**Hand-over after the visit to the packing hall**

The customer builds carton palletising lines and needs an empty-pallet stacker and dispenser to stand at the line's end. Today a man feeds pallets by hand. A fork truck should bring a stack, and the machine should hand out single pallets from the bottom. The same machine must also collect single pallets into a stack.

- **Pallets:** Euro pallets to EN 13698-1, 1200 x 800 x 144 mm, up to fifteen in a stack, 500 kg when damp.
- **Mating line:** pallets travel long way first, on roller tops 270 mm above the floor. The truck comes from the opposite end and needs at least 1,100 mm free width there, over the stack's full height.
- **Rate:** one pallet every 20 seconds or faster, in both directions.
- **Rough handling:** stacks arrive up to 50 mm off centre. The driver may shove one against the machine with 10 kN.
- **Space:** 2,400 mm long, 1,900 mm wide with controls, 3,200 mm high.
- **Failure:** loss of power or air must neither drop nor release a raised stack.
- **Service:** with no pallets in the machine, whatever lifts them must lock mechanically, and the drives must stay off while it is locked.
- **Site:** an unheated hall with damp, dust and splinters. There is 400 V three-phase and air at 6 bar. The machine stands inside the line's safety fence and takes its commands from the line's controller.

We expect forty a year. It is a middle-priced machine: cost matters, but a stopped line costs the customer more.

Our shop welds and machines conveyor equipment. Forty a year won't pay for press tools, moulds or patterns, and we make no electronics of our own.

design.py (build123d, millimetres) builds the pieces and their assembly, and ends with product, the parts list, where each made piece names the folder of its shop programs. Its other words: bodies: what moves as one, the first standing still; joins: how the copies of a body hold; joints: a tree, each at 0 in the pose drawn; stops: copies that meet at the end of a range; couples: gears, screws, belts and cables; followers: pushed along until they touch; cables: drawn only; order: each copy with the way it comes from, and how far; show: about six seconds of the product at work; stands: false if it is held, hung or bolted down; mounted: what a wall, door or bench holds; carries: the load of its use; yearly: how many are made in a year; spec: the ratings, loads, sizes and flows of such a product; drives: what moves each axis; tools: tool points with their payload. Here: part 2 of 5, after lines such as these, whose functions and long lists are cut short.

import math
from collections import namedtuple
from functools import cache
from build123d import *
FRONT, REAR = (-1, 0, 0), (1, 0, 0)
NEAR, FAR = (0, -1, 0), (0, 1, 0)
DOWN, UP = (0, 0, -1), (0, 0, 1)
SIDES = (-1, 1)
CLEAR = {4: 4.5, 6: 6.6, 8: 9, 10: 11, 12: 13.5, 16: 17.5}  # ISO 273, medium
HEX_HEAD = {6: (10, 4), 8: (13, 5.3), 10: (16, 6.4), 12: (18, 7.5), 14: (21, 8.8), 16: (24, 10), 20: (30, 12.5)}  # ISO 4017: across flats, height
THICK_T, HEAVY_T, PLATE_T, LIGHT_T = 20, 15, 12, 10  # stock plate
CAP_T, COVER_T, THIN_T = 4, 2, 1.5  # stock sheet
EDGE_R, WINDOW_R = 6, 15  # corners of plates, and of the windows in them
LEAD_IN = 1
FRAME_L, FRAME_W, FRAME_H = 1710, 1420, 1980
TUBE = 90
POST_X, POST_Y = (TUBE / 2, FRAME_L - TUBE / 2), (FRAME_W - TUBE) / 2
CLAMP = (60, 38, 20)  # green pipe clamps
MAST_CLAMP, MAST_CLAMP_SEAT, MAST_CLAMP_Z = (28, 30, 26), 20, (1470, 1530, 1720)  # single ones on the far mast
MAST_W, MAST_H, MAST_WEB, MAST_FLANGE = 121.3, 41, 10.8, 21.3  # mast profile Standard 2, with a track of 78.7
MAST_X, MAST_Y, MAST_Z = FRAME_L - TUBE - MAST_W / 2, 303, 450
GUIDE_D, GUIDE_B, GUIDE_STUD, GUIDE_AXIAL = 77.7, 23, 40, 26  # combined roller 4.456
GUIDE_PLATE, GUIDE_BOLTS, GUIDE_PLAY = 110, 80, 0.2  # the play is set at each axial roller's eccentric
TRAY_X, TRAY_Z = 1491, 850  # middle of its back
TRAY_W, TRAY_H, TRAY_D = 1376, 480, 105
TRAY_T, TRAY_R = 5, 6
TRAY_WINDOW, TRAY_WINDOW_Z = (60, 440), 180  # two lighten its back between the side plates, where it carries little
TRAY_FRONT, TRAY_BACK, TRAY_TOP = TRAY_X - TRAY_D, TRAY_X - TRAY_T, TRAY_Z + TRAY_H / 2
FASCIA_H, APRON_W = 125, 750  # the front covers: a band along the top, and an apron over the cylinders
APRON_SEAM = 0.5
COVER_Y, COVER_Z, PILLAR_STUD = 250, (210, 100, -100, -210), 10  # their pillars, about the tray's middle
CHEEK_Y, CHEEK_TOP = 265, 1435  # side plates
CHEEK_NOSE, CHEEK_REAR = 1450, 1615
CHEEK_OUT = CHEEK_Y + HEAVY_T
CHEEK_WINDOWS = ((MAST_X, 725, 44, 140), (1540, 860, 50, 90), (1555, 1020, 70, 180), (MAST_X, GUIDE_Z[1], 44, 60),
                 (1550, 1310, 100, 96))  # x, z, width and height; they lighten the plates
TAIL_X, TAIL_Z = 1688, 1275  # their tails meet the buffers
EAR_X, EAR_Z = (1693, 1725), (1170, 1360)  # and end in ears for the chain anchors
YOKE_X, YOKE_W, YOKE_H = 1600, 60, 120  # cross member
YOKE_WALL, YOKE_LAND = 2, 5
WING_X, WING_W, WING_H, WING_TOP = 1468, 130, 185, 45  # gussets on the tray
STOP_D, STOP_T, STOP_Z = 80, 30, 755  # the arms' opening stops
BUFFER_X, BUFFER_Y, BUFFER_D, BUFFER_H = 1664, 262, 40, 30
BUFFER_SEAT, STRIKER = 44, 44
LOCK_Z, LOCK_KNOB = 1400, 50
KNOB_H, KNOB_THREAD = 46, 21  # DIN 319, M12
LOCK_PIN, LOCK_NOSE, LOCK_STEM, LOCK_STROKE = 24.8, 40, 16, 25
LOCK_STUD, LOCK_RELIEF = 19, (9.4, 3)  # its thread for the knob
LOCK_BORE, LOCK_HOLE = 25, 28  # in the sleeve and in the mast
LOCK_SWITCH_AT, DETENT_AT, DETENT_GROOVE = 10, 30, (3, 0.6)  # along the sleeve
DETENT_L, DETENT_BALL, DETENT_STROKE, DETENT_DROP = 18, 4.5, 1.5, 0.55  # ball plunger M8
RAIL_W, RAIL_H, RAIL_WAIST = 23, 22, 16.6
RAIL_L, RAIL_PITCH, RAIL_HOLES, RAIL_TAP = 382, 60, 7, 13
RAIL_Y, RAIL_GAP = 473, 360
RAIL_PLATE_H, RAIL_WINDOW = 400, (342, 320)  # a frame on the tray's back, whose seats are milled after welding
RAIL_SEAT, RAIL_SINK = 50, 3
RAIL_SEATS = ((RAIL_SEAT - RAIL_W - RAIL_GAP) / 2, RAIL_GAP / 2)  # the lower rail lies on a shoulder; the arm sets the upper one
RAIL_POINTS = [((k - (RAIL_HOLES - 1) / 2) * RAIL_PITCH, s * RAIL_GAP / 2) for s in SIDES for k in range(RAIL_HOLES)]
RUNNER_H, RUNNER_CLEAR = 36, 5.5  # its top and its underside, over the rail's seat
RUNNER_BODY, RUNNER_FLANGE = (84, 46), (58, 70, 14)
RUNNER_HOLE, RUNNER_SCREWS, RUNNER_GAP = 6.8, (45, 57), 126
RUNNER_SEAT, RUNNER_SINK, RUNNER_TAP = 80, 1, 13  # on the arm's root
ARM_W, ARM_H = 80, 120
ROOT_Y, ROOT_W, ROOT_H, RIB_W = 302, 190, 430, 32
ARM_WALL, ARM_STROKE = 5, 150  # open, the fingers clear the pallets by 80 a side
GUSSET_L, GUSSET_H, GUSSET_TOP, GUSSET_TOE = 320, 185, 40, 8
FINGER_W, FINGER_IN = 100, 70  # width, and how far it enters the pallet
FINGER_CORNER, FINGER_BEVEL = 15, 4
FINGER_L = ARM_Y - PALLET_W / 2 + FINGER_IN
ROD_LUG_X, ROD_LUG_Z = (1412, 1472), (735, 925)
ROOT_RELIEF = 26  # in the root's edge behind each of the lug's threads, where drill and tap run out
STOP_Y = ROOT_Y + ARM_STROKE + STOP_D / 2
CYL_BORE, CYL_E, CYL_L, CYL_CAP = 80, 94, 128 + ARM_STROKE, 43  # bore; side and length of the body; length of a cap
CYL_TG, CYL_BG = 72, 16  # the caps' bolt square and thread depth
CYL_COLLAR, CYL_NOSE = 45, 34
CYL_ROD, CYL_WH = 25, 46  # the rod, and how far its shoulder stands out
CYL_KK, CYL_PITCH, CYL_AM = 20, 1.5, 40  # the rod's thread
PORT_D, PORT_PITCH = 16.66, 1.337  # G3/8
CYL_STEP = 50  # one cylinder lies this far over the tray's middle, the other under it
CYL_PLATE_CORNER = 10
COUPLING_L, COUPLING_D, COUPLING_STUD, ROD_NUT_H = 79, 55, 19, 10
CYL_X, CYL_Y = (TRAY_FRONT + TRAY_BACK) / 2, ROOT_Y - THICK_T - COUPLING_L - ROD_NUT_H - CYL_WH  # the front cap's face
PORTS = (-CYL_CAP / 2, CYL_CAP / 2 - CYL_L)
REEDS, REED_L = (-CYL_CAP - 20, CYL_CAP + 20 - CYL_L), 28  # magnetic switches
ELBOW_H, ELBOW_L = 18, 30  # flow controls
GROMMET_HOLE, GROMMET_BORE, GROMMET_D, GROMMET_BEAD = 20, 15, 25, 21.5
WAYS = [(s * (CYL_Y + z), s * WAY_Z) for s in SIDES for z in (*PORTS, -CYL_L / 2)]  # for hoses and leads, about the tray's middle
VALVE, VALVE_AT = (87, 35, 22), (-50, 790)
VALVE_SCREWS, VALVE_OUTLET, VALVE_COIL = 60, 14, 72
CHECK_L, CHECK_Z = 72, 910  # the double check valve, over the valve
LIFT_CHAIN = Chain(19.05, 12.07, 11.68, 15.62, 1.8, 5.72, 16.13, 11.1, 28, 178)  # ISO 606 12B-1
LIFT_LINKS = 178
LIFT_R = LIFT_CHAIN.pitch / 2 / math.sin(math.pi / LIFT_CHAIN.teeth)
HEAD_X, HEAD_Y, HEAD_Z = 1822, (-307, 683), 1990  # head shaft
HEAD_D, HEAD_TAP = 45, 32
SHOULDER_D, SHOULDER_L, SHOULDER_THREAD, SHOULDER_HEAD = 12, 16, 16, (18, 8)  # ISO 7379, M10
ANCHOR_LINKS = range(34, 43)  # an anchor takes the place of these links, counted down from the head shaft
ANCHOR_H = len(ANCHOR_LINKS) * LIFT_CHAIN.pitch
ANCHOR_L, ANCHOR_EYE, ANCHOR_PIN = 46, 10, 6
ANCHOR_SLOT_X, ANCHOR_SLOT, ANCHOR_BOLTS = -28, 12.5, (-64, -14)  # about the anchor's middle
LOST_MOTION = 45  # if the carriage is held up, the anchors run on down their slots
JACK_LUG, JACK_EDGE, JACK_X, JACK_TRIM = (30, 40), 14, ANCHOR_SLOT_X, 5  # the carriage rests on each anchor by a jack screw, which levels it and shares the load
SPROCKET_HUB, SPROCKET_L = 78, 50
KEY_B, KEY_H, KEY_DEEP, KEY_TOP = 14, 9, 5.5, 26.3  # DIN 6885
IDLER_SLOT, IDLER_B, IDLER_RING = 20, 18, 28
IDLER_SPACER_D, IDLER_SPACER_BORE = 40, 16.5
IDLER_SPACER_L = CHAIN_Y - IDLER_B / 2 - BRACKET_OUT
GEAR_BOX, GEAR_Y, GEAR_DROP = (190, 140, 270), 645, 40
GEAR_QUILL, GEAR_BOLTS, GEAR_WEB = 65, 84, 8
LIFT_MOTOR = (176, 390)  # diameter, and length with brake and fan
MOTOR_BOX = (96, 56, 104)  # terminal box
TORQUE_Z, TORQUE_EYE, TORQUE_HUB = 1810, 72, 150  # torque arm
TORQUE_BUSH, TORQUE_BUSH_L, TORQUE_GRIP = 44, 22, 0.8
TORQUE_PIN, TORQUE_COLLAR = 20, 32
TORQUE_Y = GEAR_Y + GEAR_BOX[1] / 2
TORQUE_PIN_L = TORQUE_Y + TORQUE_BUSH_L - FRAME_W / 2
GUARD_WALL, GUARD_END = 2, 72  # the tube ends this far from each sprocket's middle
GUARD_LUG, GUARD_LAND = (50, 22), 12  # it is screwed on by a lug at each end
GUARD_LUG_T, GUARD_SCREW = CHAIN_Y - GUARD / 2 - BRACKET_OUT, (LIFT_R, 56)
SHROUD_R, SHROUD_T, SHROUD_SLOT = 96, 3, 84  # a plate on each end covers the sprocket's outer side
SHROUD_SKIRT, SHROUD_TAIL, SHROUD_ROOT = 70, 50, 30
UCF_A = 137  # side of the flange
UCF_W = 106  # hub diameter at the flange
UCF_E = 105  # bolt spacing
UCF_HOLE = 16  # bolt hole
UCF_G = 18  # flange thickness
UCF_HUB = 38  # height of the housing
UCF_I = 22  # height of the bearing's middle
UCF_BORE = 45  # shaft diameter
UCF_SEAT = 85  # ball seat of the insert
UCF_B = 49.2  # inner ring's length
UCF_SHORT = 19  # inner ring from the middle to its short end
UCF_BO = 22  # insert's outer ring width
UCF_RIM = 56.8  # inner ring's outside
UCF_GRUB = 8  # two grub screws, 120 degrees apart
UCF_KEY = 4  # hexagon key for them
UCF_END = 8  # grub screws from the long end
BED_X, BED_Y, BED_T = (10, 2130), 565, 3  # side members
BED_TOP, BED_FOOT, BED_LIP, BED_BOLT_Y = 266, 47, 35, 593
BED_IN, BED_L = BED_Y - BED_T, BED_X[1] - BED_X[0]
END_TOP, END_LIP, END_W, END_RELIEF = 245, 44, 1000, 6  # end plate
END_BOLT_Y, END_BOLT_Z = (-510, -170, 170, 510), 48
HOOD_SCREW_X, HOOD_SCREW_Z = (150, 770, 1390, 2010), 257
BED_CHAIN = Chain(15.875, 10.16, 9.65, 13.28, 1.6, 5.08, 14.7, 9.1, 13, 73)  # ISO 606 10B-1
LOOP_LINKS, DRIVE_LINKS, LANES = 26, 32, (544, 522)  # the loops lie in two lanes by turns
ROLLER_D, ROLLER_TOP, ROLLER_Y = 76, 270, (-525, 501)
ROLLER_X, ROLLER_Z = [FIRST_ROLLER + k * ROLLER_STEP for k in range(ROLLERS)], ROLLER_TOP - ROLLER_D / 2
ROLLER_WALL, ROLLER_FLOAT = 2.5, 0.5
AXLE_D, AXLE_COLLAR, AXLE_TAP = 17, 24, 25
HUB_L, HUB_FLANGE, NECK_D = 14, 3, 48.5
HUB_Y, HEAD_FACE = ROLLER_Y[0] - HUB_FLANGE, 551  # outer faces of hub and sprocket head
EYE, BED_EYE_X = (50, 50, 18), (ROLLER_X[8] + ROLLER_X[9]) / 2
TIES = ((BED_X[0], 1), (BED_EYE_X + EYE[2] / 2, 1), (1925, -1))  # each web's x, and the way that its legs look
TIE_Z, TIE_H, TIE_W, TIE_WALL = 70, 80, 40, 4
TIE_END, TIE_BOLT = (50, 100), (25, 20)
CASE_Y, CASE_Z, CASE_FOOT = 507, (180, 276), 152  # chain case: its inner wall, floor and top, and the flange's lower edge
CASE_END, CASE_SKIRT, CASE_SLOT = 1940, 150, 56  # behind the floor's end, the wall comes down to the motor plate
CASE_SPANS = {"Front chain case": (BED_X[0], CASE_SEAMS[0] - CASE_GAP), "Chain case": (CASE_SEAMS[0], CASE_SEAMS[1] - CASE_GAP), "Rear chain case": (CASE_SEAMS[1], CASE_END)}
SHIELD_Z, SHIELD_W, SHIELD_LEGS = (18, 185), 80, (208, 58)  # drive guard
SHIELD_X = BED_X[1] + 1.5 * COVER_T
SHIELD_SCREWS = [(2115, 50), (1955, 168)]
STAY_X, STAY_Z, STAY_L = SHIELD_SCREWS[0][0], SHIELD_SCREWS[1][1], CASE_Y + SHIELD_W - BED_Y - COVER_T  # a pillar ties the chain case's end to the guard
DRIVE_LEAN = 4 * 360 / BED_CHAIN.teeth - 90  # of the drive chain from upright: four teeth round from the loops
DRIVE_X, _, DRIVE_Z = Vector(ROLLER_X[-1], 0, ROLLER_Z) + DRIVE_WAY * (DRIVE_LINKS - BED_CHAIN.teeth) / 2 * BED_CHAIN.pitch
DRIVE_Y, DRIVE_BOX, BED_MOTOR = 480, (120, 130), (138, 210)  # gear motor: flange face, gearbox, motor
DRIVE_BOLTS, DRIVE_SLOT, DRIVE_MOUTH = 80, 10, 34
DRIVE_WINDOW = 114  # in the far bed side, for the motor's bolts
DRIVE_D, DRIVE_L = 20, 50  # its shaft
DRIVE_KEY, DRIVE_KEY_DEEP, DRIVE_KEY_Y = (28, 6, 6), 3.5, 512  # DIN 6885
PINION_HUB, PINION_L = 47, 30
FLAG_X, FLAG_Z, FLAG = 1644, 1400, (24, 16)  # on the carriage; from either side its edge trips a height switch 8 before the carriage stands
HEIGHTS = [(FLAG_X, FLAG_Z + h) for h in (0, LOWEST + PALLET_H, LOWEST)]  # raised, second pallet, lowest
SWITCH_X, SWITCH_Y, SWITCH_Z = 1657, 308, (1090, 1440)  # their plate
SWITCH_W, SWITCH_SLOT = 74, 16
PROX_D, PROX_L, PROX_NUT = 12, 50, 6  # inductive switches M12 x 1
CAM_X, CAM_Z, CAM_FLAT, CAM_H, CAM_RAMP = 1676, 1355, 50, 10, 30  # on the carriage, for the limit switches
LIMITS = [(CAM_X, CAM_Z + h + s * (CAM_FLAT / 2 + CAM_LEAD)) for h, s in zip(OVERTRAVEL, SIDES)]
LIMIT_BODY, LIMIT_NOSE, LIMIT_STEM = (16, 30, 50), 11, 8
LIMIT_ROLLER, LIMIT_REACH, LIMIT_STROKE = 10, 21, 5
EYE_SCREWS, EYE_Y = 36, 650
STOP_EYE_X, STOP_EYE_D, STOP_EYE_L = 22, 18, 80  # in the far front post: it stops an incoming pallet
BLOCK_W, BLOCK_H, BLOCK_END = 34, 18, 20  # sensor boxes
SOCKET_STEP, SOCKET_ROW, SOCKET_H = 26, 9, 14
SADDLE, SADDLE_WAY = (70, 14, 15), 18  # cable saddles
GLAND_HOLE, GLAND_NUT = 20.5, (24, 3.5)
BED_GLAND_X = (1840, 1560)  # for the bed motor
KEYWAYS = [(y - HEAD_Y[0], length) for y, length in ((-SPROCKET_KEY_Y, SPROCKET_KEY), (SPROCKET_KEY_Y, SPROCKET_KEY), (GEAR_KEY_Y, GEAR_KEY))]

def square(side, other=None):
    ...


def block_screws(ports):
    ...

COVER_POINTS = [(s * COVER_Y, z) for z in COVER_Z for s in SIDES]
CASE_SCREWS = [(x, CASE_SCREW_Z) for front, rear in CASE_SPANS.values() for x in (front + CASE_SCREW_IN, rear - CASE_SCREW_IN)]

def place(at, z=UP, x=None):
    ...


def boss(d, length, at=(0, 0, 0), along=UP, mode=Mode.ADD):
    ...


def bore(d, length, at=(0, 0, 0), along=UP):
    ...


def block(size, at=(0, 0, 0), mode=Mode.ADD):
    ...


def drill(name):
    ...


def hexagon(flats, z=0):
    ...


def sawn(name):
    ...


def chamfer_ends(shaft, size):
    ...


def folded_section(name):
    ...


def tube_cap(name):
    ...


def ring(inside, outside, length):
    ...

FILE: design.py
def make_buffer_plate():
    root, half = MAST_X + MAST_W / 2 - BUFFER_X, BUFFER_SEAT / 2
    toe = MAST_Y - BUFFER_Y
    with BuildPart() as plate:
        with BuildSketch() as outline:
            Polygon((-half, -half), (half, -half), (half, toe + MAST_H), (root, toe + MAST_H), (root, toe), (-half, toe - EDGE_R), align=None)
            fillet(outline.vertices().filter_by(lambda v: v.X > root + 1), EDGE_R)
        extrude(amount=THICK_T)
        drill("Buffer plate")
    return plate.part


def make_switch_plate():
    with BuildPart() as plate:
        with BuildSketch() as outline:
            Rectangle(SWITCH_W, SWITCH_Z[1] - SWITCH_Z[0], align=(Align.CENTER, Align.MIN))
            fillet(outline.vertices().group_by(Axis.X)[-1], EDGE_R)
            with Locations(*[(x - SWITCH_X, z - SWITCH_Z[0]) for x, z in HEIGHTS]):
                SlotCenterToCenter(SWITCH_SLOT, PROX_D + 0.5, rotation=90, mode=Mode.SUBTRACT)
            with Locations(*[(x - SWITCH_X, z - SWITCH_Z[0]) for x, z in LIMITS]):
                Circle((PROX_D + 0.5) / 2, mode=Mode.SUBTRACT)
        extrude(amount=CAP_T)
    return plate.part


def make_torque_pin():
    with BuildPart() as pin:
        boss(TORQUE_COLLAR, TORQUE_Y - FRAME_W / 2)
        boss(TORQUE_PIN, TORQUE_PIN_L)
        chamfer(pin.edges().group_by(Axis.Z)[-1], LEAD_IN)
        drill("Torque pin")
    return pin.part


def make_crossbar():
    return sawn("Crossbar")


def make_crossbar_cap():
    return tube_cap("Crossbar")


def make_crossbar_sleeve():
    """Makes up for its holes in the crossbar, and takes the screw's pull; both welds are ground flush."""
    return sawn("Crossbar sleeve")


def make_crossbar_cleat():
    return sawn("Crossbar cleat")


def make_upright():
    return sawn("Upright")


def make_upright_boss():
    """Stands on the inside of the upright's front wall; its weld in the rear wall is ground flush."""
    return sawn("Upright boss")


def make_upright_horn():
    return sawn("Upright horn")


def make_upright_toe():
    return sawn("Upright toe")


def make_horn_cap():
    return tube_cap("Upright horn")


def make_sill():
    """Comes off for the bed to slide out."""
    return sawn("Sill")


def pipe_clamp(size, pipe, sides, seat):
    length, width, height = size
    with BuildPart() as clamp:
        block(size)
        fillet(clamp.edges().filter_by(Axis.Y), 3)
        for s in sides:
            bore(pipe, width, (s * 0.28 * length, -width / 2, height / 2), FAR)
        with Locations((0, 0, height)):
            CounterBoreHole(CLEAR[6] / 2, 5.5, height - seat)
    return clamp.part


def make_pipe_clamp():
    """Twin clamp DIN 3015-3 for 12 mm pipe."""
    return pipe_clamp(CLAMP, 12, SIDES, SADDLE[2])


def make_mast_clamp():
    """Single clamp DIN 3015-1 for 6 mm pipe."""
    return pipe_clamp(MAST_CLAMP, 6, SIDES[:1], MAST_CLAMP_SEAT)


# ---------------------------------------------------------------- carriage

def make_carriage_tray():
    with BuildPart() as tray:
        extrude(folded_section("Carriage tray"), TRAY_W / 2, both=True)
        for y, z in WAYS:
            bore(GROMMET_HOLE, TRAY_T, (0, z, -y), FRONT)
        for s in SIDES:
            bore(CLEAR[12], TRAY_T, (0, STOP_Z - TRAY_Z, s * STOP_Y), FRONT)
        with BuildSketch(Plane.YZ):
            with Locations(*[(s * TRAY_WINDOW_Z, 0) for s in SIDES]):
                RectangleRounded(*TRAY_WINDOW, WINDOW_R)
        extrude(amount=-TRAY_T, mode=Mode.SUBTRACT)
        drill("Carriage tray")
    return tray.part


def make_carriage_end():
    with BuildPart() as plate:
        with BuildSketch() as outline:
            Rectangle(TRAY_D, TRAY_H, align=(Align.MIN, Align.CENTER))
            fillet(outline.vertices().group_by(Axis.X)[-1], TRAY_R + TRAY_T)
        extrude(amount=PLATE_T)
        drill("Carriage end")
    return plate.part


def make_rail_plate():
    with BuildPart() as plate:
        with BuildSketch():
            RectangleRounded(RAIL_L, RAIL_PLATE_H, EDGE_R)
            RectangleRounded(*RAIL_WINDOW, EDGE_R, mode=Mode.SUBTRACT)
        extrude(amount=PLATE_T)
        for v in RAIL_SEATS:
            block((RAIL_L, RAIL_SEAT, RAIL_SINK), (0, v, PLATE_T - RAIL_SINK), Mode.SUBTRACT)
        drill("Rail plate")
    return plate.part


def make_cylinder_plate():
    """Stands on the tray's back and against one flange, and takes a cylinder's front cap."""
    half, top = TRAY_BACK - CYL_X, TRAY_H / 2 - TRAY_T - CYL_STEP
    with BuildPart() as plate:
        with BuildSketch():
            Polygon((-half, -CYL_STEP), (half, -CYL_STEP), (half, top), (CYL_PLATE_CORNER - half, top), (-half, top - CYL_PLATE_CORNER), align=None)
            Circle((CYL_COLLAR + 0.5) / 2, mode=Mode.SUBTRACT)
            with Locations(*square(CYL_TG)):
                Circle(CLEAR[10] / 2, mode=Mode.SUBTRACT)
        extrude(amount=PLATE_T)
    return plate.part


def make_side_plate():
    low = TRAY_TOP - TRAY_H
    ear_front, ear_rear = (YOKE_X + s * (YOKE_W / 2 + YOKE_LAND) for s in SIDES)
    ear_top = CHEEK_TOP + YOKE_H + YOKE_LAND
    corners = [(TRAY_X, low), (CHEEK_REAR, low), (CHEEK_REAR, TAIL_Z), (EAR_X[0], TAIL_Z),
               (EAR_X[0], EAR_Z[0]), (EAR_X[1], EAR_Z[0]), (EAR_X[1], EAR_Z[1]), (TAIL_X, EAR_Z[1]), (TAIL_X, CHEEK_TOP),
               (ear_rear, CHEEK_TOP), (ear_rear, ear_top), (ear_front, ear_top), (ear_front, CHEEK_TOP), (CHEEK_NOSE, CHEEK_TOP), (CHEEK_NOSE, TRAY_TOP), (TRAY_X, TRAY_TOP)]
    with BuildPart() as plate:
        with BuildSketch() as outline:
            Polygon(*[(x - MAST_X, z - TRAY_Z) for x, z in corners], align=None)
            fillet(outline.vertices().filter_by(lambda v: v.X > 0), EDGE_R)
            for x, z, width, height in CHEEK_WINDOWS:
                with Locations((x - MAST_X, z - TRAY_Z)):
                    RectangleRounded(width, height, WINDOW_R, mode=Mode.SUBTRACT)
        extrude(amount=HEAVY_T)
        drill("Side plate")
    return plate.part


def make_carriage_post():
    return sawn("Carriage post")


def make_post_cap():
    return tube_cap("Carriage post")


def make_cross_member():
    return sawn("Cross member")


def make_carriage_gusset():
    with BuildPart() as gusset:
        with BuildSketch():
            Polygon((0, 0), (WING_W, 0), (WING_TOP, WING_H), (0, WING_H), align=None)
        extrude(amount=LIGHT_T)
    return gusset.part


def make_switch_flag():
    with BuildPart() as flag:
        block((*FLAG, LIGHT_T))
    return flag.part


def make_limit_cam():
    top, foot = CAM_FLAT / 2, CAM_FLAT / 2 + CAM_H / math.tan(math.radians(CAM_RAMP))
    with BuildPart() as cam:
        with BuildSketch():
            Polygon((-foot, 0), (foot, 0), (top, CAM_H), (-top, CAM_H), align=None)
        extrude(amount=PLATE_T)
    return cam.part


def make_striker_pad():
    """Covers a buffer's whole face."""
    with BuildPart() as pad:
        with BuildSketch():
            RectangleRounded(STRIKER, STRIKER, EDGE_R)
        extrude(amount=LIGHT_T)
    return pad.part


FASCIA_SCREWS = COVER_POINTS[:2] + [(s * (TRAY_W + PLATE_T) / 2, COVER_Z[0]) for s in SIDES]
APRON_SCREWS = COVER_POINTS[2:]


def front_cover(width, low, high, points):
    with BuildPart() as cover:
        with BuildSketch():
            with Locations((0, (low + high) / 2)):
                RectangleRounded(width, high - low, COVER_T)
            with Locations(*points):
                Circle(CLEAR[6] / 2, mode=Mode.SUBTRACT)
        extrude(amount=THIN_T)
    return cover.part


def make_fascia():
    return front_cover(TRAY_W + 2 * PLATE_T, TRAY_H / 2 - FASCIA_H, TRAY_H / 2, FASCIA_SCREWS)


def make_apron():
    """Drops out between the arms, with the backstop in place."""
    return front_cover(APRON_W, -TRAY_H / 2, TRAY_H / 2 - FASCIA_H - APRON_SEAM, APRON_SCREWS)


def pillar(length):
    with BuildPart() as spacer:
        extrude(hexagon(HEX_HEAD[8][0]), length)
        boss(6, PILLAR_STUD, along=DOWN)
        bore(6, PILLAR_STUD + 2, (0, 0, length), DOWN)
    return spacer.part


def make_cover_pillar():
    return pillar(TRAY_D - TRAY_T)


def make_opening_stop():
    with BuildPart() as disc:
        boss(STOP_D, STOP_T)
        fillet(disc.edges().group_by(Axis.Z)[-1], 2)
        bore(CLEAR[12], STOP_T)
    return disc.part


GUIDE_H = MAST_Y + MAST_H - MAST_WEB - GUIDE_PLAY - CHEEK_OUT  # to the crown of the axial roller
GUIDE_RING_Z = GUIDE_H - 4 - GUIDE_B


def make_guide_stud():
    """Flange plate, stud and axial roller of a combined roller."""
    with BuildPart() as stud:
        with BuildSketch():
            RectangleRounded(GUIDE_PLATE, GUIDE_PLATE, EDGE_R)
            with Locations(*square(GUIDE_BOLTS)):
                Circle(6, mode=Mode.SUBTRACT)
        extrude(amount=HEAVY_T)
        boss(GUIDE_STUD + 14, GUIDE_RING_Z - 0.1)
        boss(GUIDE_STUD, GUIDE_RING_Z + GUIDE_B)
        boss(GUIDE_AXIAL, 18, (-9, 0, GUIDE_H - GUIDE_AXIAL / 2), REAR)
    return stud.part


def make_guide_ring():
    with BuildPart() as tyre:
        boss(GUIDE_D, GUIDE_B, (0, 0, GUIDE_RING_Z))
        chamfer(tyre.edges().filter_by(GeomType.CIRCLE), 2)
        bore(GUIDE_STUD + 0.1, GUIDE_H)
    return tyre.part


def make_buffer():
    with BuildPart() as buffer:
        boss(BUFFER_D, BUFFER_H)
        fillet(buffer.edges().group_by(Axis.Z)[-1], 3)
        boss(8, THICK_T, along=DOWN)
    return buffer.part


def make_lock_sleeve():
    return sawn("Lock sleeve")


LOCK_STEM_L = HEAVY_T + LOCK_STROKE


def make_lock_pin():
    """Drawn back, its nose's shoulder meets the side plate, and pushed in, the knob does; a groove takes the detent in each place."""
    width, deep = DETENT_GROOVE
    with BuildPart() as pin:
        boss(LOCK_PIN, LOCK_NOSE)
        boss(LOCK_STEM, LOCK_STEM_L, along=DOWN)
        boss(*LOCK_RELIEF, (0, 0, -LOCK_STEM_L), DOWN)
        boss(12, LOCK_STUD - LOCK_RELIEF[1], (0, 0, -LOCK_STEM_L - LOCK_STUD))
        chamfer_ends(pin, LEAD_IN)
        for z in (DETENT_AT, DETENT_AT - LOCK_STROKE):
            with Locations((0, 0, z - width / 2)):
                add(ring(LOCK_PIN - 2 * deep, LOCK_BORE, width), mode=Mode.SUBTRACT)
    return pin.part


def make_lock_knob():
    with BuildPart() as knob:
        with Locations((0, 0, KNOB_H - LOCK_KNOB / 2)):
            Sphere(LOCK_KNOB / 2)
        split(bisect_by=Plane.XY)
        bore(12, KNOB_THREAD)
    return knob.part


def make_detent_body():
    with BuildPart() as body:
        boss(8, DETENT_L, along=DOWN)
        chamfer(body.edges().filter_by(GeomType.CIRCLE), 0.6)
        bore(DETENT_BALL + 0.1, DETENT_L / 2, along=DOWN)
        extrude(hexagon(4, -DETENT_L), 3, mode=Mode.SUBTRACT)
    return body.part


def make_detent_ball():
    with BuildPart() as ball:
        with Locations((0, 0, DETENT_STROKE - DETENT_BALL / 2)):
            Sphere(DETENT_BALL / 2)
    return ball.part


# ---------------------------------------------------------------- arms

def make_arm_beam():
    return sawn("Arm beam")


def make_arm_cap():
    return tube_cap("Arm beam")


def make_arm_root():
    """Both seats for the runners are milled and tapped in one set-up, after welding."""
    with BuildPart() as plate:
        block((ROOT_W, ROOT_H, THICK_T))
        for s in SIDES:
            block((ROOT_W, RUNNER_SEAT, RUNNER_SINK), (0, s * RAIL_GAP / 2, THICK_T - RUNNER_SINK), Mode.SUBTRACT)
            bore(ROOT_RELIEF, THICK_T, (-ROOT_W / 2, s * CYL_STEP, 0))
        drill("Arm root")
    return plate.part


def make_root_rib():
    with BuildPart() as rib:
        block((RIB_W, ROOT_H, LIGHT_T))
    return rib.part


def make_arm_tab():
    return sawn("Arm tab")


def make_arm_gusset():
    with BuildPart() as gusset:
        with BuildSketch():
            Polygon((0, GUSSET_TOE), (0, GUSSET_H), (-GUSSET_TOP, GUSSET_H), (-GUSSET_L, GUSSET_TOE / 2), (-GUSSET_L, 0), (-GUSSET_TOE, 0), align=None)
        extrude(amount=LIGHT_T)
    return gusset.part


def make_finger():
    heel, blade = ARM_W / 2, FINGER_W / 2
    half = [(heel, -heel), (heel, heel), (blade, heel + FINGER_CORNER), (blade, FINGER_L - FINGER_CORNER), (blade - FINGER_CORNER, FINGER_L)]
    with BuildPart() as finger:
        with BuildSketch():
            Polygon(*half, *[(-x, y) for x, y in reversed(half)], align=None)
        extrude(amount=HEAVY_T)
        chamfer(finger.edges().group_by(Axis.Y)[-1].sort_by(Axis.Z)[-1], FINGER_BEVEL)
    return finger.part


def make_rod_lug():
    """Takes the cylinder's coupling, and meets the opening stop behind the root."""
    with BuildPart() as lug:
        with BuildSketch():
            with Locations((sum(ROD_LUG_X) / 2 - CYL_X, sum(ROD_LUG_Z) / 2 - TRAY_Z)):
                RectangleRounded(ROD_LUG_X[1] - ROD_LUG_X[0], ROD_LUG_Z[1] - ROD_LUG_Z[0], EDGE_R)
        extrude(amount=THICK_T)
        drill("Rod lug")
    return lug.part


def rail_section(play=0):
    side, waist = RAIL_W / 2 + play, RAIL_WAIST / 2 + play
    half = [(side, 0), (side, 10), (waist, 13), (waist, 15), (side, 18), (side, RAIL_H + play)]
    with BuildSketch(Plane.YZ) as section:
        Polygon(*half, *[(-u, v) for u, v in reversed(half)], align=None)
    return section.sketch


def make_slide_rail():
    with BuildPart() as rail:
        extrude(rail_section(), RAIL_L / 2, both=True)
        for u, _ in RAIL_POINTS[:RAIL_HOLES]:
            bore(6, RAIL_TAP, (u, 0, 0))
    return rail.part


def make_slide_runner():
    with BuildPart() as runner:
        block((*RUNNER_BODY, RUNNER_H - RUNNER_CLEAR - 1.5), (0, 0, RUNNER_CLEAR))  # with its end caps and wipers
        block(RUNNER_FLANGE, (0, 0, RUNNER_H - RUNNER_FLANGE[2]))
        extrude(rail_section(0.1), RUNNER_BODY[0], both=True, mode=Mode.SUBTRACT)
        for u, v in square(*RUNNER_SCREWS):
            bore(RUNNER_HOLE, RUNNER_H, (u, v, 0))
    return runner.part


def make_cylinder_body():
    with BuildPart() as body:
        for z in (-CYL_CAP, -CYL_L):
            with BuildSketch(Plane.XY.offset(z)):
                RectangleRounded(CYL_E, CYL_E, CYL_E / 10)
            extrude(amount=CYL_CAP)
        with BuildSketch(Plane.XY.offset(-CYL_CAP)):
            RectangleRounded(CYL_E - 3, CYL_E - 3, 9)
            with PolarLocations(CYL_E / 2 - 1.5, 4):
                Rectangle(6, 5.2, mode=Mode.SUBTRACT)  # sensor slots
        extrude(amount=2 * CYL_CAP - CYL_L)
        boss(CYL_COLLAR, CYL_L + CYL_NOSE + 4, (0, 0, CYL_NOSE), DOWN)
        bore(CYL_BORE, CYL_L - 2 * CYL_CAP, (0, 0, -CYL_CAP), DOWN)
        bore(CYL_ROD + 0.2, CYL_CAP + CYL_NOSE, (0, 0, -CYL_CAP))
        for u, v in square(CYL_TG):
            bore(10, CYL_BG, (u, v, 0), DOWN)
            bore(10, CYL_BG, (u, v, -CYL_L))
        for z in PORTS:
            bore(PORT_D, 10, (0, CYL_E / 2, z), NEAR)
    return body.part


def make_cylinder_rod():
    piston = CYL_CAP - CYL_L + 0.1
    with BuildPart() as rod:
        boss(CYL_BORE - 0.2, CYL_L - 2 * CYL_CAP - ARM_STROKE - 0.2, (0, 0, piston))
        boss(CYL_ROD, CYL_WH - piston, (0, 0, piston))
        boss(CYL_KK, CYL_AM, (0, 0, CYL_WH))
        chamfer(rod.edges().group_by(Axis.Z)[-1], LEAD_IN)
    return rod.part


def make_rod_coupling():
    with BuildPart() as coupling:
        boss(COUPLING_D, COUPLING_L / 2, (0, 0, COUPLING_L / 3))
        chamfer(coupling.edges().filter_by(GeomType.CIRCLE), 2)
        extrude(hexagon(HEX_HEAD[CYL_KK][0]), COUPLING_L)
        boss(CYL_KK, COUPLING_STUD, (0, 0, COUPLING_L))
        bore(CYL_KK, CYL_AM)
    return coupling.part


def make_flow_control():
    """Banjo elbow that throttles the exhaust; the hose leaves along +x."""
    with BuildPart() as valve:
        boss(PORT_D, 8, along=DOWN)
        extrude(hexagon(22), 6)
        boss(22, 30)
        boss(9, 40)
        boss(14, ELBOW_L, (0, 0, ELBOW_H), REAR)
    return valve.part


def make_cylinder_switch():
    with BuildPart() as switch:
        block((REED_L, 5.2, 6))
    return switch.part


def make_grommet():
    with BuildPart() as grommet:
        boss(GROMMET_D, 2)
        boss(GROMMET_HOLE, TRAY_T, along=DOWN)
        boss(GROMMET_BEAD, 2, (0, 0, -TRAY_T), DOWN)
        bore(GROMMET_BORE, TRAY_T + 4, (0, 0, 2), DOWN)
    return grommet.part


def make_air_valve():
    """Lies on its side, with its outlet fittings and the coils' plugs at +y, and supply and silencers at -y."""
    length, tall, thick = VALVE
    with BuildPart() as valve:
        block(VALVE)
        block((2 * VALVE_COIL + 30, tall - 6, thick - 2), (0, 0, 1))
        boss(14, tall, (0, 0, thick / 2), NEAR)
        for s in SIDES:
            block((26, tall, thick - 4), (s * VALVE_COIL, tall / 2, 2))
            boss(14, tall, (s * VALVE_OUTLET, 0, thick / 2), FAR)
            boss(11, tall - 4, (s * 19, 0, thick / 2), NEAR)
            bore(CLEAR[4], thick, (s * VALVE_SCREWS / 2, 0, 0))
    return valve.part


def make_check_valve():
    """Two checks in one body, each piloted by the other's inlet; inlets at -y, twin outlet fittings at +y."""
    _, tall, thick = VALVE
    with BuildPart() as valve:
        block((CHECK_L, tall, thick))
        for s in SIDES:
            boss(14, tall, (s * VALVE_OUTLET, 0, thick / 2), NEAR)
            block((24, tall, 13), (s * VALVE_OUTLET, tall / 2, thick / 2 - 6.5))
            boss(12, 8, (s * VALVE_OUTLET, 0, thick))  # this button lets the trapped air out
            bore(CLEAR[4], thick, (s * VALVE_SCREWS / 2, 0, 0))
    return valve.part


# ---------------------------------------------------------------- chains, sprockets and motors

def pitch_radius(chain):
    return chain.pitch / 2 / math.sin(math.pi / chain.teeth)


@cache
def toothed_rim(chain):
    """ISO 606 teeth, with a gap along +x."""
    p, seat, flare = pitch_radius(chain), 0.51 * chain.roller, math.radians(65)
    end = (p - seat * math.cos(flare), seat * math.sin(flare))
    tip = (chain.tips / 2, end[1] + (chain.tips / 2 - end[0]) / math.tan(flare))
    with BuildSketch() as gap:
        with BuildLine():
            ThreePointArc(end, (p - seat, 0), (end[0], -end[1]))
            Polyline((end[0], -end[1]), (tip[0], -tip[1]), tip, end)
        make_face()
    with BuildPart() as rim:
        with BuildSketch():
            Circle(chain.tips / 2 - 0.1)
            with PolarLocations(0, chain.teeth):
                add(gap.sketch, mode=Mode.SUBTRACT)
        extrude(amount=chain.tooth / 2, both=True)
    return rim.part


def keyed_sprocket(chain, hub, length, shaft, key, key_top, screw):
    with BuildPart() as wheel:
        add(toothed_rim(chain))
        boss(hub, length, (0, 0, -chain.tooth / 2))
        bore(shaft, length, (0, 0, -chain.tooth / 2))
        block((key_top, key, length), (key_top / 2, 0, -chain.tooth / 2), Mode.SUBTRACT)
        bore(screw, hub / 2, (0, 0, length / 2), REAR)  # set screw on the key
    return wheel.part


def chain_link(chain, inside, outside, pin, hole=0):
    with BuildPart() as link:
        for z in (inside / 2, -outside / 2):
            with BuildSketch(Plane.XY.offset(z)):
                SlotCenterToCenter(chain.pitch, chain.height)
            extrude(amount=(outside - inside) / 2)
        with GridLocations(chain.pitch, 0, 2, 1):
            Cylinder(pin / 2, inside)
            if hole:
                Hole(hole / 2)
    return link.part.solid()


def chain_loop(chain, links, left_out=()):
    """A chain round two like sprockets, one at the origin and one along +x; the first pin lies at +y."""
    r, run = pitch_radius(chain), (links - chain.teeth) / 2
    centres = Vector(run * chain.pitch, 0)
    half = [Vector(k * chain.pitch, r) if k < run else centres + Vector(0, r).rotate(Axis.Z, (run - k) * 360 / chain.teeth) for k in range(links // 2)]
    pins = half + [centres - p for p in half]
    inner = chain_link(chain, chain.inner, chain.outer, chain.roller, chain.pin + 0.3)
    outer = chain_link(chain, chain.outer + 0.2, chain.outer + 0.2 + 2 * chain.plate, chain.pin)
    places = [Location((p + q) / 2, (0, 0, math.degrees(math.atan2(q.Y - p.Y, q.X - p.X)))) for p, q in zip(pins, pins[1:] + pins[:1])]
    return Part(Compound([(outer if k % 2 else inner).moved(at) for k, at in enumerate(places) if k not in left_out]).wrapped)


def motor_gland(size):
    """Where the cable enters a motor's terminal box."""
    return size[0] / 2 + MOTOR_BOX[1] / 2 - 10, 12


def induction_motor(size):
    """Finned frame along +z with flange and fan cowl; the terminal box looks along +y."""
    d, length = size
    out, mouth = motor_gland(size)
    with BuildPart() as motor:
        boss(d, 0.4 * length, (0, 0, 0.6 * length))
        fillet(motor.edges().group_by(Axis.Z)[-1], d / 10)
        with BuildSketch(Plane.XY.offset(length)):
            with PolarLocations(d / 4, 12):
                Rectangle(d / 5, 6)
        extrude(amount=-3, mode=Mode.SUBTRACT)  # air inlet
        with BuildSketch():
            Circle(d / 2 - 12)
            with PolarLocations(d / 2 - 8, 24):
                Rectangle(12, 3)
        extrude(amount=0.6 * length)
        boss(d - 20, 14)
        block(MOTOR_BOX, (0, out, mouth + 20))
        boss(24, 20, (0, out, mouth))
    return motor.part


# ---------------------------------------------------------------- lift drive

def make_head_shaft():
    with BuildPart() as shaft:
        add(sawn("Head shaft"))
        chamfer_ends(shaft, LEAD_IN)
        for z, length in KEYWAYS:
            with BuildSketch(Plane.YZ.offset(HEAD_D / 2)):
                with Locations((0, z)):
                    SlotOverall(length, KEY_B, rotation=90)
            extrude(amount=-KEY_DEEP, mode=Mode.SUBTRACT)
    return shaft.part


def parallel_key(length, width, height):
    with BuildPart() as key:
        with BuildSketch():
            SlotOverall(length, width)
        extrude(amount=height)
    return key.part


def make_lift_sprocket():
    return keyed_sprocket(LIFT_CHAIN, SPROCKET_HUB, SPROCKET_L, HEAD_D, KEY_B, KEY_TOP, 8)


def make_lift_chain():
    return chain_loop(LIFT_CHAIN, LIFT_LINKS, ANCHOR_LINKS)


def make_idler_sprocket():
    with BuildPart() as wheel:
        add(toothed_rim(LIFT_CHAIN))
        Hole(IDLER_RING / 2 + 0.05)
    return wheel.part


def make_idler_ring():
    return ring(16.2, IDLER_RING, IDLER_B)


def make_idler_spacer():
    return ring(IDLER_SPACER_BORE, IDLER_SPACER_D, IDLER_SPACER_L)


def make_chain_anchor():
    """Closes the chain, with a connecting link in each eye. It lifts the carriage, but can't pull it down."""
    low, high = ANCHOR_BOLTS[0] - JACK_TRIM, ANCHOR_BOLTS[1] + LOST_MOTION
    with BuildPart() as anchor:
        with BuildSketch() as outline:
            Rectangle(ANCHOR_L, ANCHOR_H, align=(Align.MAX, Align.CENTER))
            SlotCenterToCenter(ANCHOR_H, 2 * ANCHOR_EYE, rotation=90)
            fillet(outline.vertices().group_by(Axis.X)[0], EDGE_R)
            with Locations((ANCHOR_SLOT_X, (low + high) / 2)):
                SlotOverall(high - low + SHOULDER_D, ANCHOR_SLOT, rotation=90, mode=Mode.SUBTRACT)
        extrude(amount=HEAVY_T)
        drill("Chain anchor")
    return anchor.part


def make_anchor_bolt():
    with BuildPart() as screw:
        boss(SHOULDER_D, SHOULDER_L)
        boss(*SHOULDER_HEAD, (0, 0, SHOULDER_L))
        boss(10, SHOULDER_THREAD, along=DOWN)
        chamfer_ends(screw, 0.7)
        extrude(hexagon(6, SHOULDER_L + SHOULDER_HEAD[1]), -5, mode=Mode.SUBTRACT)
    return screw.part


def make_chain_guard():
    return sawn("Chain guard")


def make_guard_lug():
    """The same lug carries the green clamp."""
    with BuildPart() as lug:
        with BuildSketch():
            with Locations((GUARD_LUG[0] / 2 - GUARD_LAND, 0)):
                RectangleRounded(*GUARD_LUG, EDGE_R / 2)
        extrude(amount=GUARD_LUG_T)
        drill("Guard lug")
    return lug.part


def make_sprocket_guard():
    """Its tail lies on the guard tube; its slot passes the sprocket's hub, and leaves the idler's bolt free for a spanner."""
    inner, tail = 2 * LIFT_R - SHROUD_R, -GUARD_END - SHROUD_TAIL
    with BuildPart() as guard:
        with BuildSketch() as outline:
            with BuildLine():
                ThreePointArc((SHROUD_R, 0), (0, SHROUD_R), (-SHROUD_R, 0))
                Polyline((-SHROUD_R, 0), (-SHROUD_R, -SHROUD_SKIRT), (inner, -SHROUD_SKIRT), (inner, tail), (SHROUD_R, tail), (SHROUD_R, 0))
            make_face()
            ends, skirt = outline.vertices().group_by(Axis.Y)[:2]
            corner, root = skirt.sort_by(Axis.X)
            fillet([*ends, corner], EDGE_R)
            fillet(outline.vertices().sort_by_distance(root)[0], SHROUD_ROOT)
            with Locations((-SHROUD_R, 0)):
                SlotCenterToCenter(2 * SHROUD_R, SHROUD_SLOT, mode=Mode.SUBTRACT)
        extrude(amount=SHROUD_T)
    return guard.part


def make_ucf_housing():
    with BuildPart() as housing:
        with BuildSketch():
            RectangleRounded(UCF_A, UCF_A, (UCF_A - UCF_E) / 2)
        extrude(amount=UCF_G)
        fillet(housing.edges().group_by(Axis.Z)[-1], 1.5)
        with Locations((0, 0, UCF_G)):
            Cone(UCF_W / 2 - 0.5, 0.46 * UCF_W, UCF_HUB - UCF_G, align=(Align.CENTER, Align.CENTER, Align.MIN))
        with Locations(Pos(0, 0, (UCF_G + UCF_HUB) / 2 + 1) * Rot(0, 0, -90) * Rot(0, 90, 0)):  # the grease nipple
            Cylinder(3.5, UCF_W / 2 + 4, align=(Align.CENTER, Align.CENTER, Align.MIN))
            Cylinder(2.2, UCF_W / 2 + 8, align=(Align.CENTER, Align.CENTER, Align.MIN))
        with Locations((0, 0, UCF_I)):
            Sphere(UCF_SEAT / 2 + 0.05, mode=Mode.SUBTRACT)  # the insert swivels in this seat
        with Locations((0, 0, UCF_I / 2)):
            Box(UCF_SEAT + 0.1, UCF_BO + 0.6, UCF_I, mode=Mode.SUBTRACT)  # the insert goes in here, turned on edge
        Cylinder(0.42 * UCF_A, 0.7 * UCF_G, mode=Mode.SUBTRACT)  # the back is hollow
        with GridLocations(UCF_E, UCF_E, 2, 2):
            Cylinder(UCF_HOLE / 2, 3 * UCF_G, mode=Mode.SUBTRACT)
    return housing.part


def make_ucf_outer_ring():
    with BuildPart() as ring:
        Sphere(UCF_SEAT / 2)
        Cylinder(UCF_SEAT, UCF_BO, mode=Mode.INTERSECT)
        Cylinder(UCF_RIM / 2 + 0.05, UCF_BO, mode=Mode.SUBTRACT)
        with Locations((0, 0, -UCF_BO / 2), (0, 0, UCF_BO / 2)):
            Cylinder(0.2 * UCF_RIM + 0.3 * UCF_SEAT, 2.4, mode=Mode.SUBTRACT)  # the seals lie a little deep
    return Pos(0, 0, UCF_I) * ring.part


def make_ucf_inner_ring():
    with BuildPart() as ring:
        Cylinder(UCF_RIM / 2, UCF_B, align=(Align.CENTER, Align.CENTER, Align.MIN))
        chamfer(ring.edges().filter_by(GeomType.CIRCLE), 0.6)
        Cylinder(UCF_BORE / 2, 3 * UCF_B, mode=Mode.SUBTRACT)
        for turn in (-100, 20):
            side = Pos(0, 0, UCF_B - UCF_END) * Rot(0, 0, turn) * Pos(UCF_RIM / 2, 0, 0) * Rot(0, 90, 0)
            with Locations(side):
                Cylinder(UCF_GRUB / 2, 1.6, mode=Mode.SUBTRACT)  # a grub screw, just under the surface
            with BuildSketch(Plane(side)):
                RegularPolygon(UCF_KEY / math.sqrt(3), 6)
            extrude(amount=-3, mode=Mode.SUBTRACT)
    return Pos(0, 0, UCF_I - UCF_SHORT) * ring.part


LIFT_MOTOR_Z = -GEAR_DROP - GEAR_BOX[2] / 2


def make_lift_motor():
    """Bevel gearbox about its hollow shaft, with the brake motor hanging from it."""
    width = GEAR_BOX[1]
    with BuildPart() as unit:
        with Locations((0, 0, -GEAR_DROP)):
            Box(GEAR_BOX[0], width - 12, GEAR_BOX[2])
        fillet(unit.edges().filter_by(Axis.Y).group_by(Axis.Z)[-1], 45)
        boss(TORQUE_HUB - 6, width, (0, -width / 2, 0), FAR)
        with Locations(place((0, 0, LIFT_MOTOR_Z), DOWN, FRONT)):
            add(induction_motor(LIFT_MOTOR))
        bore(GEAR_QUILL + 0.1, width, (0, -width / 2, 0), FAR)
        for u, v in square(GEAR_BOLTS):
            bore(10, 20, (u, width / 2, v), NEAR)
    return unit.part


def make_lift_motor_shaft():
    width, seat = GEAR_BOX[1], HEAD_Y[1] - GEAR_Y
    with BuildPart() as quill:
        Cylinder(GEAR_QUILL / 2, width + 6)
        bore(HEAD_D, width, (0, 0, seat), DOWN)
        bore(HEAD_D, width, (0, 0, seat + GEAR_WEB))
        bore(CLEAR[16], GEAR_WEB, (0, 0, seat))
        block((KEY_TOP, KEY_B, width), (KEY_TOP / 2, 0, seat - width), Mode.SUBTRACT)
    return quill.part


TORQUE_EYE_AT = (POST_X[1] - HEAD_X, TORQUE_Z - HEAD_Z)
TORQUE_REACH = math.hypot(*TORQUE_EYE_AT)
TORQUE_BOLTS = [Vector(at).rotate(Axis.Z, -math.degrees(math.atan2(TORQUE_EYE_AT[1], TORQUE_EYE_AT[0]))) for at in square(GEAR_BOLTS)]


def make_torque_arm():
    lean = math.asin((TORQUE_HUB - TORQUE_EYE) / 2 / TORQUE_REACH)
    edge = [(x + d / 2 * math.sin(lean), d / 2 * math.cos(lean)) for x, d in ((TORQUE_REACH, TORQUE_EYE), (0, TORQUE_HUB))]
    with BuildPart() as arm:
        with BuildSketch():
            with BuildLine():
                upper = Line(*edge)
                lower = Line(*[(x, -y) for x, y in edge])
                ThreePointArc(upper @ 1, (-TORQUE_HUB / 2, 0), lower @ 1)
                ThreePointArc(lower @ 0, (TORQUE_REACH + TORQUE_EYE / 2, 0), upper @ 0)
            make_face()
            Circle(GEAR_QUILL / 2 + 5, mode=Mode.SUBTRACT)
            with Locations((TORQUE_REACH, 0)):
                Circle(TORQUE_BUSH / 2, mode=Mode.SUBTRACT)
            with Locations(*TORQUE_BOLTS):
                Circle(CLEAR[10] / 2, mode=Mode.SUBTRACT)
        extrude(amount=LIGHT_T)
    return arm.part


def make_torque_bush():
    return ring(TORQUE_PIN, TORQUE_BUSH + TORQUE_GRIP, TORQUE_BUSH_L)


# ---------------------------------------------------------------- roller bed

TIE_BOLTS = [(x + way * TIE_BOLT[0], TIE_Z + s * TIE_BOLT[1]) for x, way in TIES for s in SIDES]

def bed_side(name, side, *openings):
    with BuildPart() as member:
        extrude(folded_section(name), BED_L, dir=UP)
        for x in ROLLER_X:
            bore(CLEAR[12], BED_T, (-BED_T / 2, ROLLER_Z, x - BED_X[0]), REAR)
        for x, z in TIE_BOLTS:
            bore(CLEAR[10], BED_T, (-BED_T / 2, z, x - BED_X[0]), REAR)
        for x in POST_X:
            bore(CLEAR[10] + 1, BED_T, (side * (BED_BOLT_Y - BED_Y + BED_T / 2), PLATE_T, x - BED_X[0]), FAR)
        for d, x, z in openings:
            bore(d, BED_T, (-BED_T / 2, z, x - BED_X[0]), REAR)
        drill(name)
    return member.part


def make_near_bed_side():
    return bed_side("Near bed side", -1)


def make_far_bed_side():
    with BuildPart() as member:
        add(bed_side("Far bed side", 1, *[(GLAND_HOLE, x, DRIVE_Z) for x in BED_GLAND_X], *[(CLEAR[6], x, z) for x, z in CASE_SCREWS]))
        with BuildSketch(Plane.YZ):
            with Locations((DRIVE_Z, DRIVE_X - BED_X[0])):
                RectangleRounded(DRIVE_WINDOW, DRIVE_WINDOW, EDGE_R)
        extrude(amount=BED_T, both=True, mode=Mode.SUBTRACT)
    return member.part


def make_bed_end_plate():
    relief = END_TOP - 3 * BED_T
    with BuildPart() as plate:
        extrude(folded_section("Bed end plate"), END_W / 2, both=True)
        with BuildSketch(Plane.YZ):  # the ears that close the side members
            with Locations(*[((BED_TOP + PLATE_T) / 2, s * (BED_Y + END_W / 2) / 2) for s in SIDES]):
                Rectangle(BED_TOP - PLATE_T, BED_Y - END_W / 2)
            with Locations(*[(BED_TOP, s * (END_W + END_RELIEF) / 2) for s in SIDES]):
                SlotCenterToCenter(2 * (BED_TOP - relief), END_RELIEF, mode=Mode.SUBTRACT)
        extrude(amount=BED_T / 2, both=True)
        for y in END_BOLT_Y:
            bore(CLEAR[8], BED_T, (-BED_T / 2, END_BOLT_Z, y), REAR)
    return plate.part


def make_chain_cover():
    with BuildPart() as cover:
        extrude(folded_section("Chain cover"), BED_L, dir=UP)
        for x in HOOD_SCREW_X:
            bore(CLEAR[6], COVER_T, (-COVER_T / 2, HOOD_SCREW_Z, x - BED_X[0]), REAR)
    return cover.part


def chain_case(name, skirt=0):
    """Closes the chain way toward the rollers and from below; the rollers' necks drop into its slots."""
    front, rear = CASE_SPANS[name]
    with BuildPart() as case:
        extrude(folded_section(name), rear - front, dir=UP)
        if skirt:
            with BuildSketch(Plane.YZ):
                with Locations((CASE_SKIRT, rear - front)):
                    Rectangle(CASE_Z[1] - CASE_SKIRT, skirt, align=Align.MIN)
                with Locations((CASE_SKIRT, rear - front + END_RELIEF / 2)):
                    SlotCenterToCenter(2 * (CASE_Z[0] + 3 * THIN_T - CASE_SKIRT), END_RELIEF, mode=Mode.SUBTRACT)
            extrude(amount=THIN_T / 2, both=True)
        with BuildSketch(Plane.YZ):
            with Locations(*[(CASE_Z[1], x - front) for x in ROLLER_X if front < x < rear + skirt]):
                SlotCenterToCenter(2 * (CASE_Z[1] - ROLLER_Z), CASE_SLOT)
        extrude(amount=THIN_T, both=True, mode=Mode.SUBTRACT)
        drill(name)
    return case.part


def make_front_chain_case():
    return chain_case("Front chain case")


def make_chain_case():
    return chain_case("Chain case")


def make_rear_chain_case():
    return chain_case("Rear chain case", BED_X[1] - CASE_END)


def make_case_pillar():
    return pillar(STAY_L)


def make_drive_guard():
    """Closes the chain way at the rear of the bed, and the window in the bed side."""
    with BuildPart() as guard:
        extrude(folded_section("Drive guard"), SHIELD_Z[1] - SHIELD_Z[0], dir=UP)
        block((COVER_T, SHIELD_W - 4 * COVER_T, CASE_Z[1] - SHIELD_Z[0]), (0, -SHIELD_W / 2, 0))  # up to the chain cover
        for x, z in SHIELD_SCREWS:
            bore(CLEAR[6], COVER_T, (x - SHIELD_X, -COVER_T / 2, z - SHIELD_Z[0]), FAR)
        bore(CLEAR[6], COVER_T, (STAY_X - SHIELD_X, -SHIELD_W - COVER_T / 2, STAY_Z - SHIELD_Z[0]), FAR)
    return guard.part


def make_bed_tie():
    return sawn("Bed tie")


def make_tie_end():
    with BuildPart() as plate:
        with BuildSketch():
            with Locations((TIE_END[0] / 2, 0)):
                RectangleRounded(*TIE_END, EDGE_R)
        extrude(amount=LIGHT_T)
        drill("Tie end")
    return plate.part


def make_motor_plate():
    """Its slots lie along the drive chain, to tension it; the motor comes out to the rear with its pinion on."""
    half = DRIVE_BOX[0] / 2 + 5
    with BuildPart() as plate:
        with BuildSketch() as outline:
            with Locations((half, 0)):
                Rectangle(DRIVE_X + half - TIES[-1][0], 2 * half, align=(Align.MAX, Align.CENTER))
            fillet(outline.vertices().group_by(Axis.X)[-1], EDGE_R)
            with Locations((half, 0)):
                SlotCenterToCenter(2 * half, DRIVE_MOUTH, mode=Mode.SUBTRACT)
            with Locations(*square(DRIVE_BOLTS)):
                SlotCenterToCenter(DRIVE_SLOT, CLEAR[8], rotation=90 - DRIVE_LEAN, mode=Mode.SUBTRACT)
        extrude(amount=LIGHT_T)
    return plate.part


def make_roller_tube():
    """With the bearing housing in its near end; z runs from that face."""
    length = ROLLER_Y[1] - HUB_Y
    with BuildPart() as tube:
        boss(ROLLER_D, length)
        chamfer(tube.edges().group_by(Axis.Z)[0], LEAD_IN)
        bore(ROLLER_D - 2 * ROLLER_WALL, length, (0, 0, HUB_L))
        bore(AXLE_D + 0.1, HUB_L)
    return tube.part


def make_roller_axle():
    """With a spacer sleeve at each end."""
    with BuildPart() as axle:
        boss(AXLE_D, 2 * BED_IN)
        for z, way, length in ((0, UP, BED_IN + HUB_Y), (2 * BED_IN, DOWN, BED_IN - HEAD_FACE)):
            boss(AXLE_COLLAR, length - ROLLER_FLOAT, (0, 0, z), way)
            bore(12, AXLE_TAP, (0, 0, z), way)
    return axle.part


def make_sprocket_head():
    """The roller's driven end, with two rims; z runs from its outer face into the tube."""
    neck = HEAD_FACE - ROLLER_Y[1]
    with BuildPart() as head:
        boss(NECK_D, neck)
        with Locations(*[(0, 0, HEAD_FACE - y) for y in LANES]):
            add(toothed_rim(BED_CHAIN))
        boss(ROLLER_D, HUB_FLANGE, (0, 0, neck), DOWN)
        boss(ROLLER_D - 2 * ROLLER_WALL, 10, (0, 0, neck))
        bore(NECK_D - 12, neck, (0, 0, HUB_L))
        bore(AXLE_D + 0.1, HUB_L)
    return head.part


def make_chain_loop():
    return chain_loop(BED_CHAIN, LOOP_LINKS)


def make_drive_chain():
    return chain_loop(BED_CHAIN, DRIVE_LINKS)


DRIVE_KEY_TOP = DRIVE_D / 2 - DRIVE_KEY_DEEP + DRIVE_KEY[2]


def make_drive_pinion():
    return keyed_sprocket(BED_CHAIN, PINION_HUB, PINION_L, DRIVE_D, DRIVE_KEY[1], DRIVE_KEY_TOP + 0.3, 6)


def make_bed_motor():
    """Helical gear motor; z runs from its flange face back along the motor."""
    side, length = DRIVE_BOX
    with BuildPart() as unit:
        with BuildSketch():
            RectangleRounded(side, side, side / 6)
        extrude(amount=length)
        with Locations((0, 0, length)):
            add(induction_motor(BED_MOTOR))
        bore(DRIVE_D + 0.1, DRIVE_L)
        for u, v in square(DRIVE_BOLTS):
            bore(8, 20, (u, v, 0))
    return unit.part


def make_bed_motor_shaft():
    with BuildPart() as shaft:
        Cylinder(DRIVE_D / 2, 2 * DRIVE_L - 0.2)
        chamfer(shaft.edges().group_by(Axis.Z)[0], LEAD_IN)
        with BuildSketch(Plane.YZ.offset(DRIVE_D / 2)):
            with Locations((0, DRIVE_Y - DRIVE_KEY_Y)):
                SlotOverall(*DRIVE_KEY[:2], rotation=90)
        extrude(amount=-DRIVE_KEY_DEEP, mode=Mode.SUBTRACT)
    return shaft.part


# ---------------------------------------------------------------- sensors, air supply and drive box

def proximity_switch(nose):
    """Looks along -z; its back nut is set so that the face stands that far out."""
    with BuildPart() as switch:
        boss(PROX_D, PROX_L, (0, 0, -nose))
        extrude(hexagon(17), 4)
    return switch.part


def make_limit_switch():
    """Looks along -z, from its back nut."""
    with BuildPart() as switch:
        block(LIMIT_BODY, (0, 0, 4))
        fillet(switch.edges().filter_by(Axis.Z), 2)
        extrude(hexagon(17), 4)
        boss(PROX_D, LIMIT_NOSE, along=DOWN)
        bore(LIMIT_STEM + 0.1, LIMIT_NOSE + LIMIT_STROKE, (0, 0, -LIMIT_NOSE))
    return switch.part


def make_limit_plunger():
    with BuildPart() as plunger:
        boss(LIMIT_STEM, LIMIT_REACH, along=DOWN)
        boss(LIMIT_ROLLER, 4, (-2, 0, -LIMIT_REACH), REAR)
    return plunger.part


def make_stop_photocell():
    """Looks along -z, from its lock nut; its M12 plug comes out of the post's other side."""
    with BuildPart() as cell:
        boss(STOP_EYE_D, STOP_EYE_L, (0, 0, -5))
        extrude(hexagon(24), -4)
        boss(12, TUBE + 2)
    return cell.part


def make_photocell():
    """Lies on its side and looks along +x."""
    with BuildPart() as cell:
        block(EYE)
        fillet(cell.edges().filter_by(Axis.Z), 3)
        for s in SIDES:
            boss(13, EYE[0] / 2 + 1, (0, s * 9, EYE[2] / 2), REAR)
            bore(CLEAR[4], EYE[2], (0, s * EYE_SCREWS / 2, 0))
        boss(12, EYE[0] / 2 + SOCKET_H, (0, 0, EYE[2] / 2), FRONT)  # M12 plug
    return cell.part


def block_sockets(ports):
    return [(s * SOCKET_ROW, (ports / 4 - 0.5 - k) * SOCKET_STEP) for s in SIDES for k in range(ports // 2)]


def block_half(ports):
    return ports / 4 * SOCKET_STEP + BLOCK_END


def sensor_box(ports):
    """Moulded distributor with keyed sockets; the trunk cable leaves at +y."""
    with BuildPart() as box:
        block((BLOCK_W, 2 * block_half(ports), BLOCK_H))
        fillet(box.edges().filter_by(Axis.Z), 5)
        for u, v in block_sockets(ports):
            boss(13, SOCKET_H, (u, v, BLOCK_H))
        for v in block_screws(ports):
            bore(CLEAR[4], BLOCK_H, (0, v, 0))
    return box.part


def make_cable_saddle():
    length, width, height = SADDLE
    with BuildPart() as saddle:
        block(SADDLE)
        fillet(saddle.edges().filter_by(Axis.Y).group_by(Axis.Z)[-1], 3)
        for s in SIDES:
            block((25, width, height - 3), (s * (SADDLE_WAY + 1), 0, 0), Mode.SUBTRACT)
        bore(CLEAR[6], height)
    return saddle.part
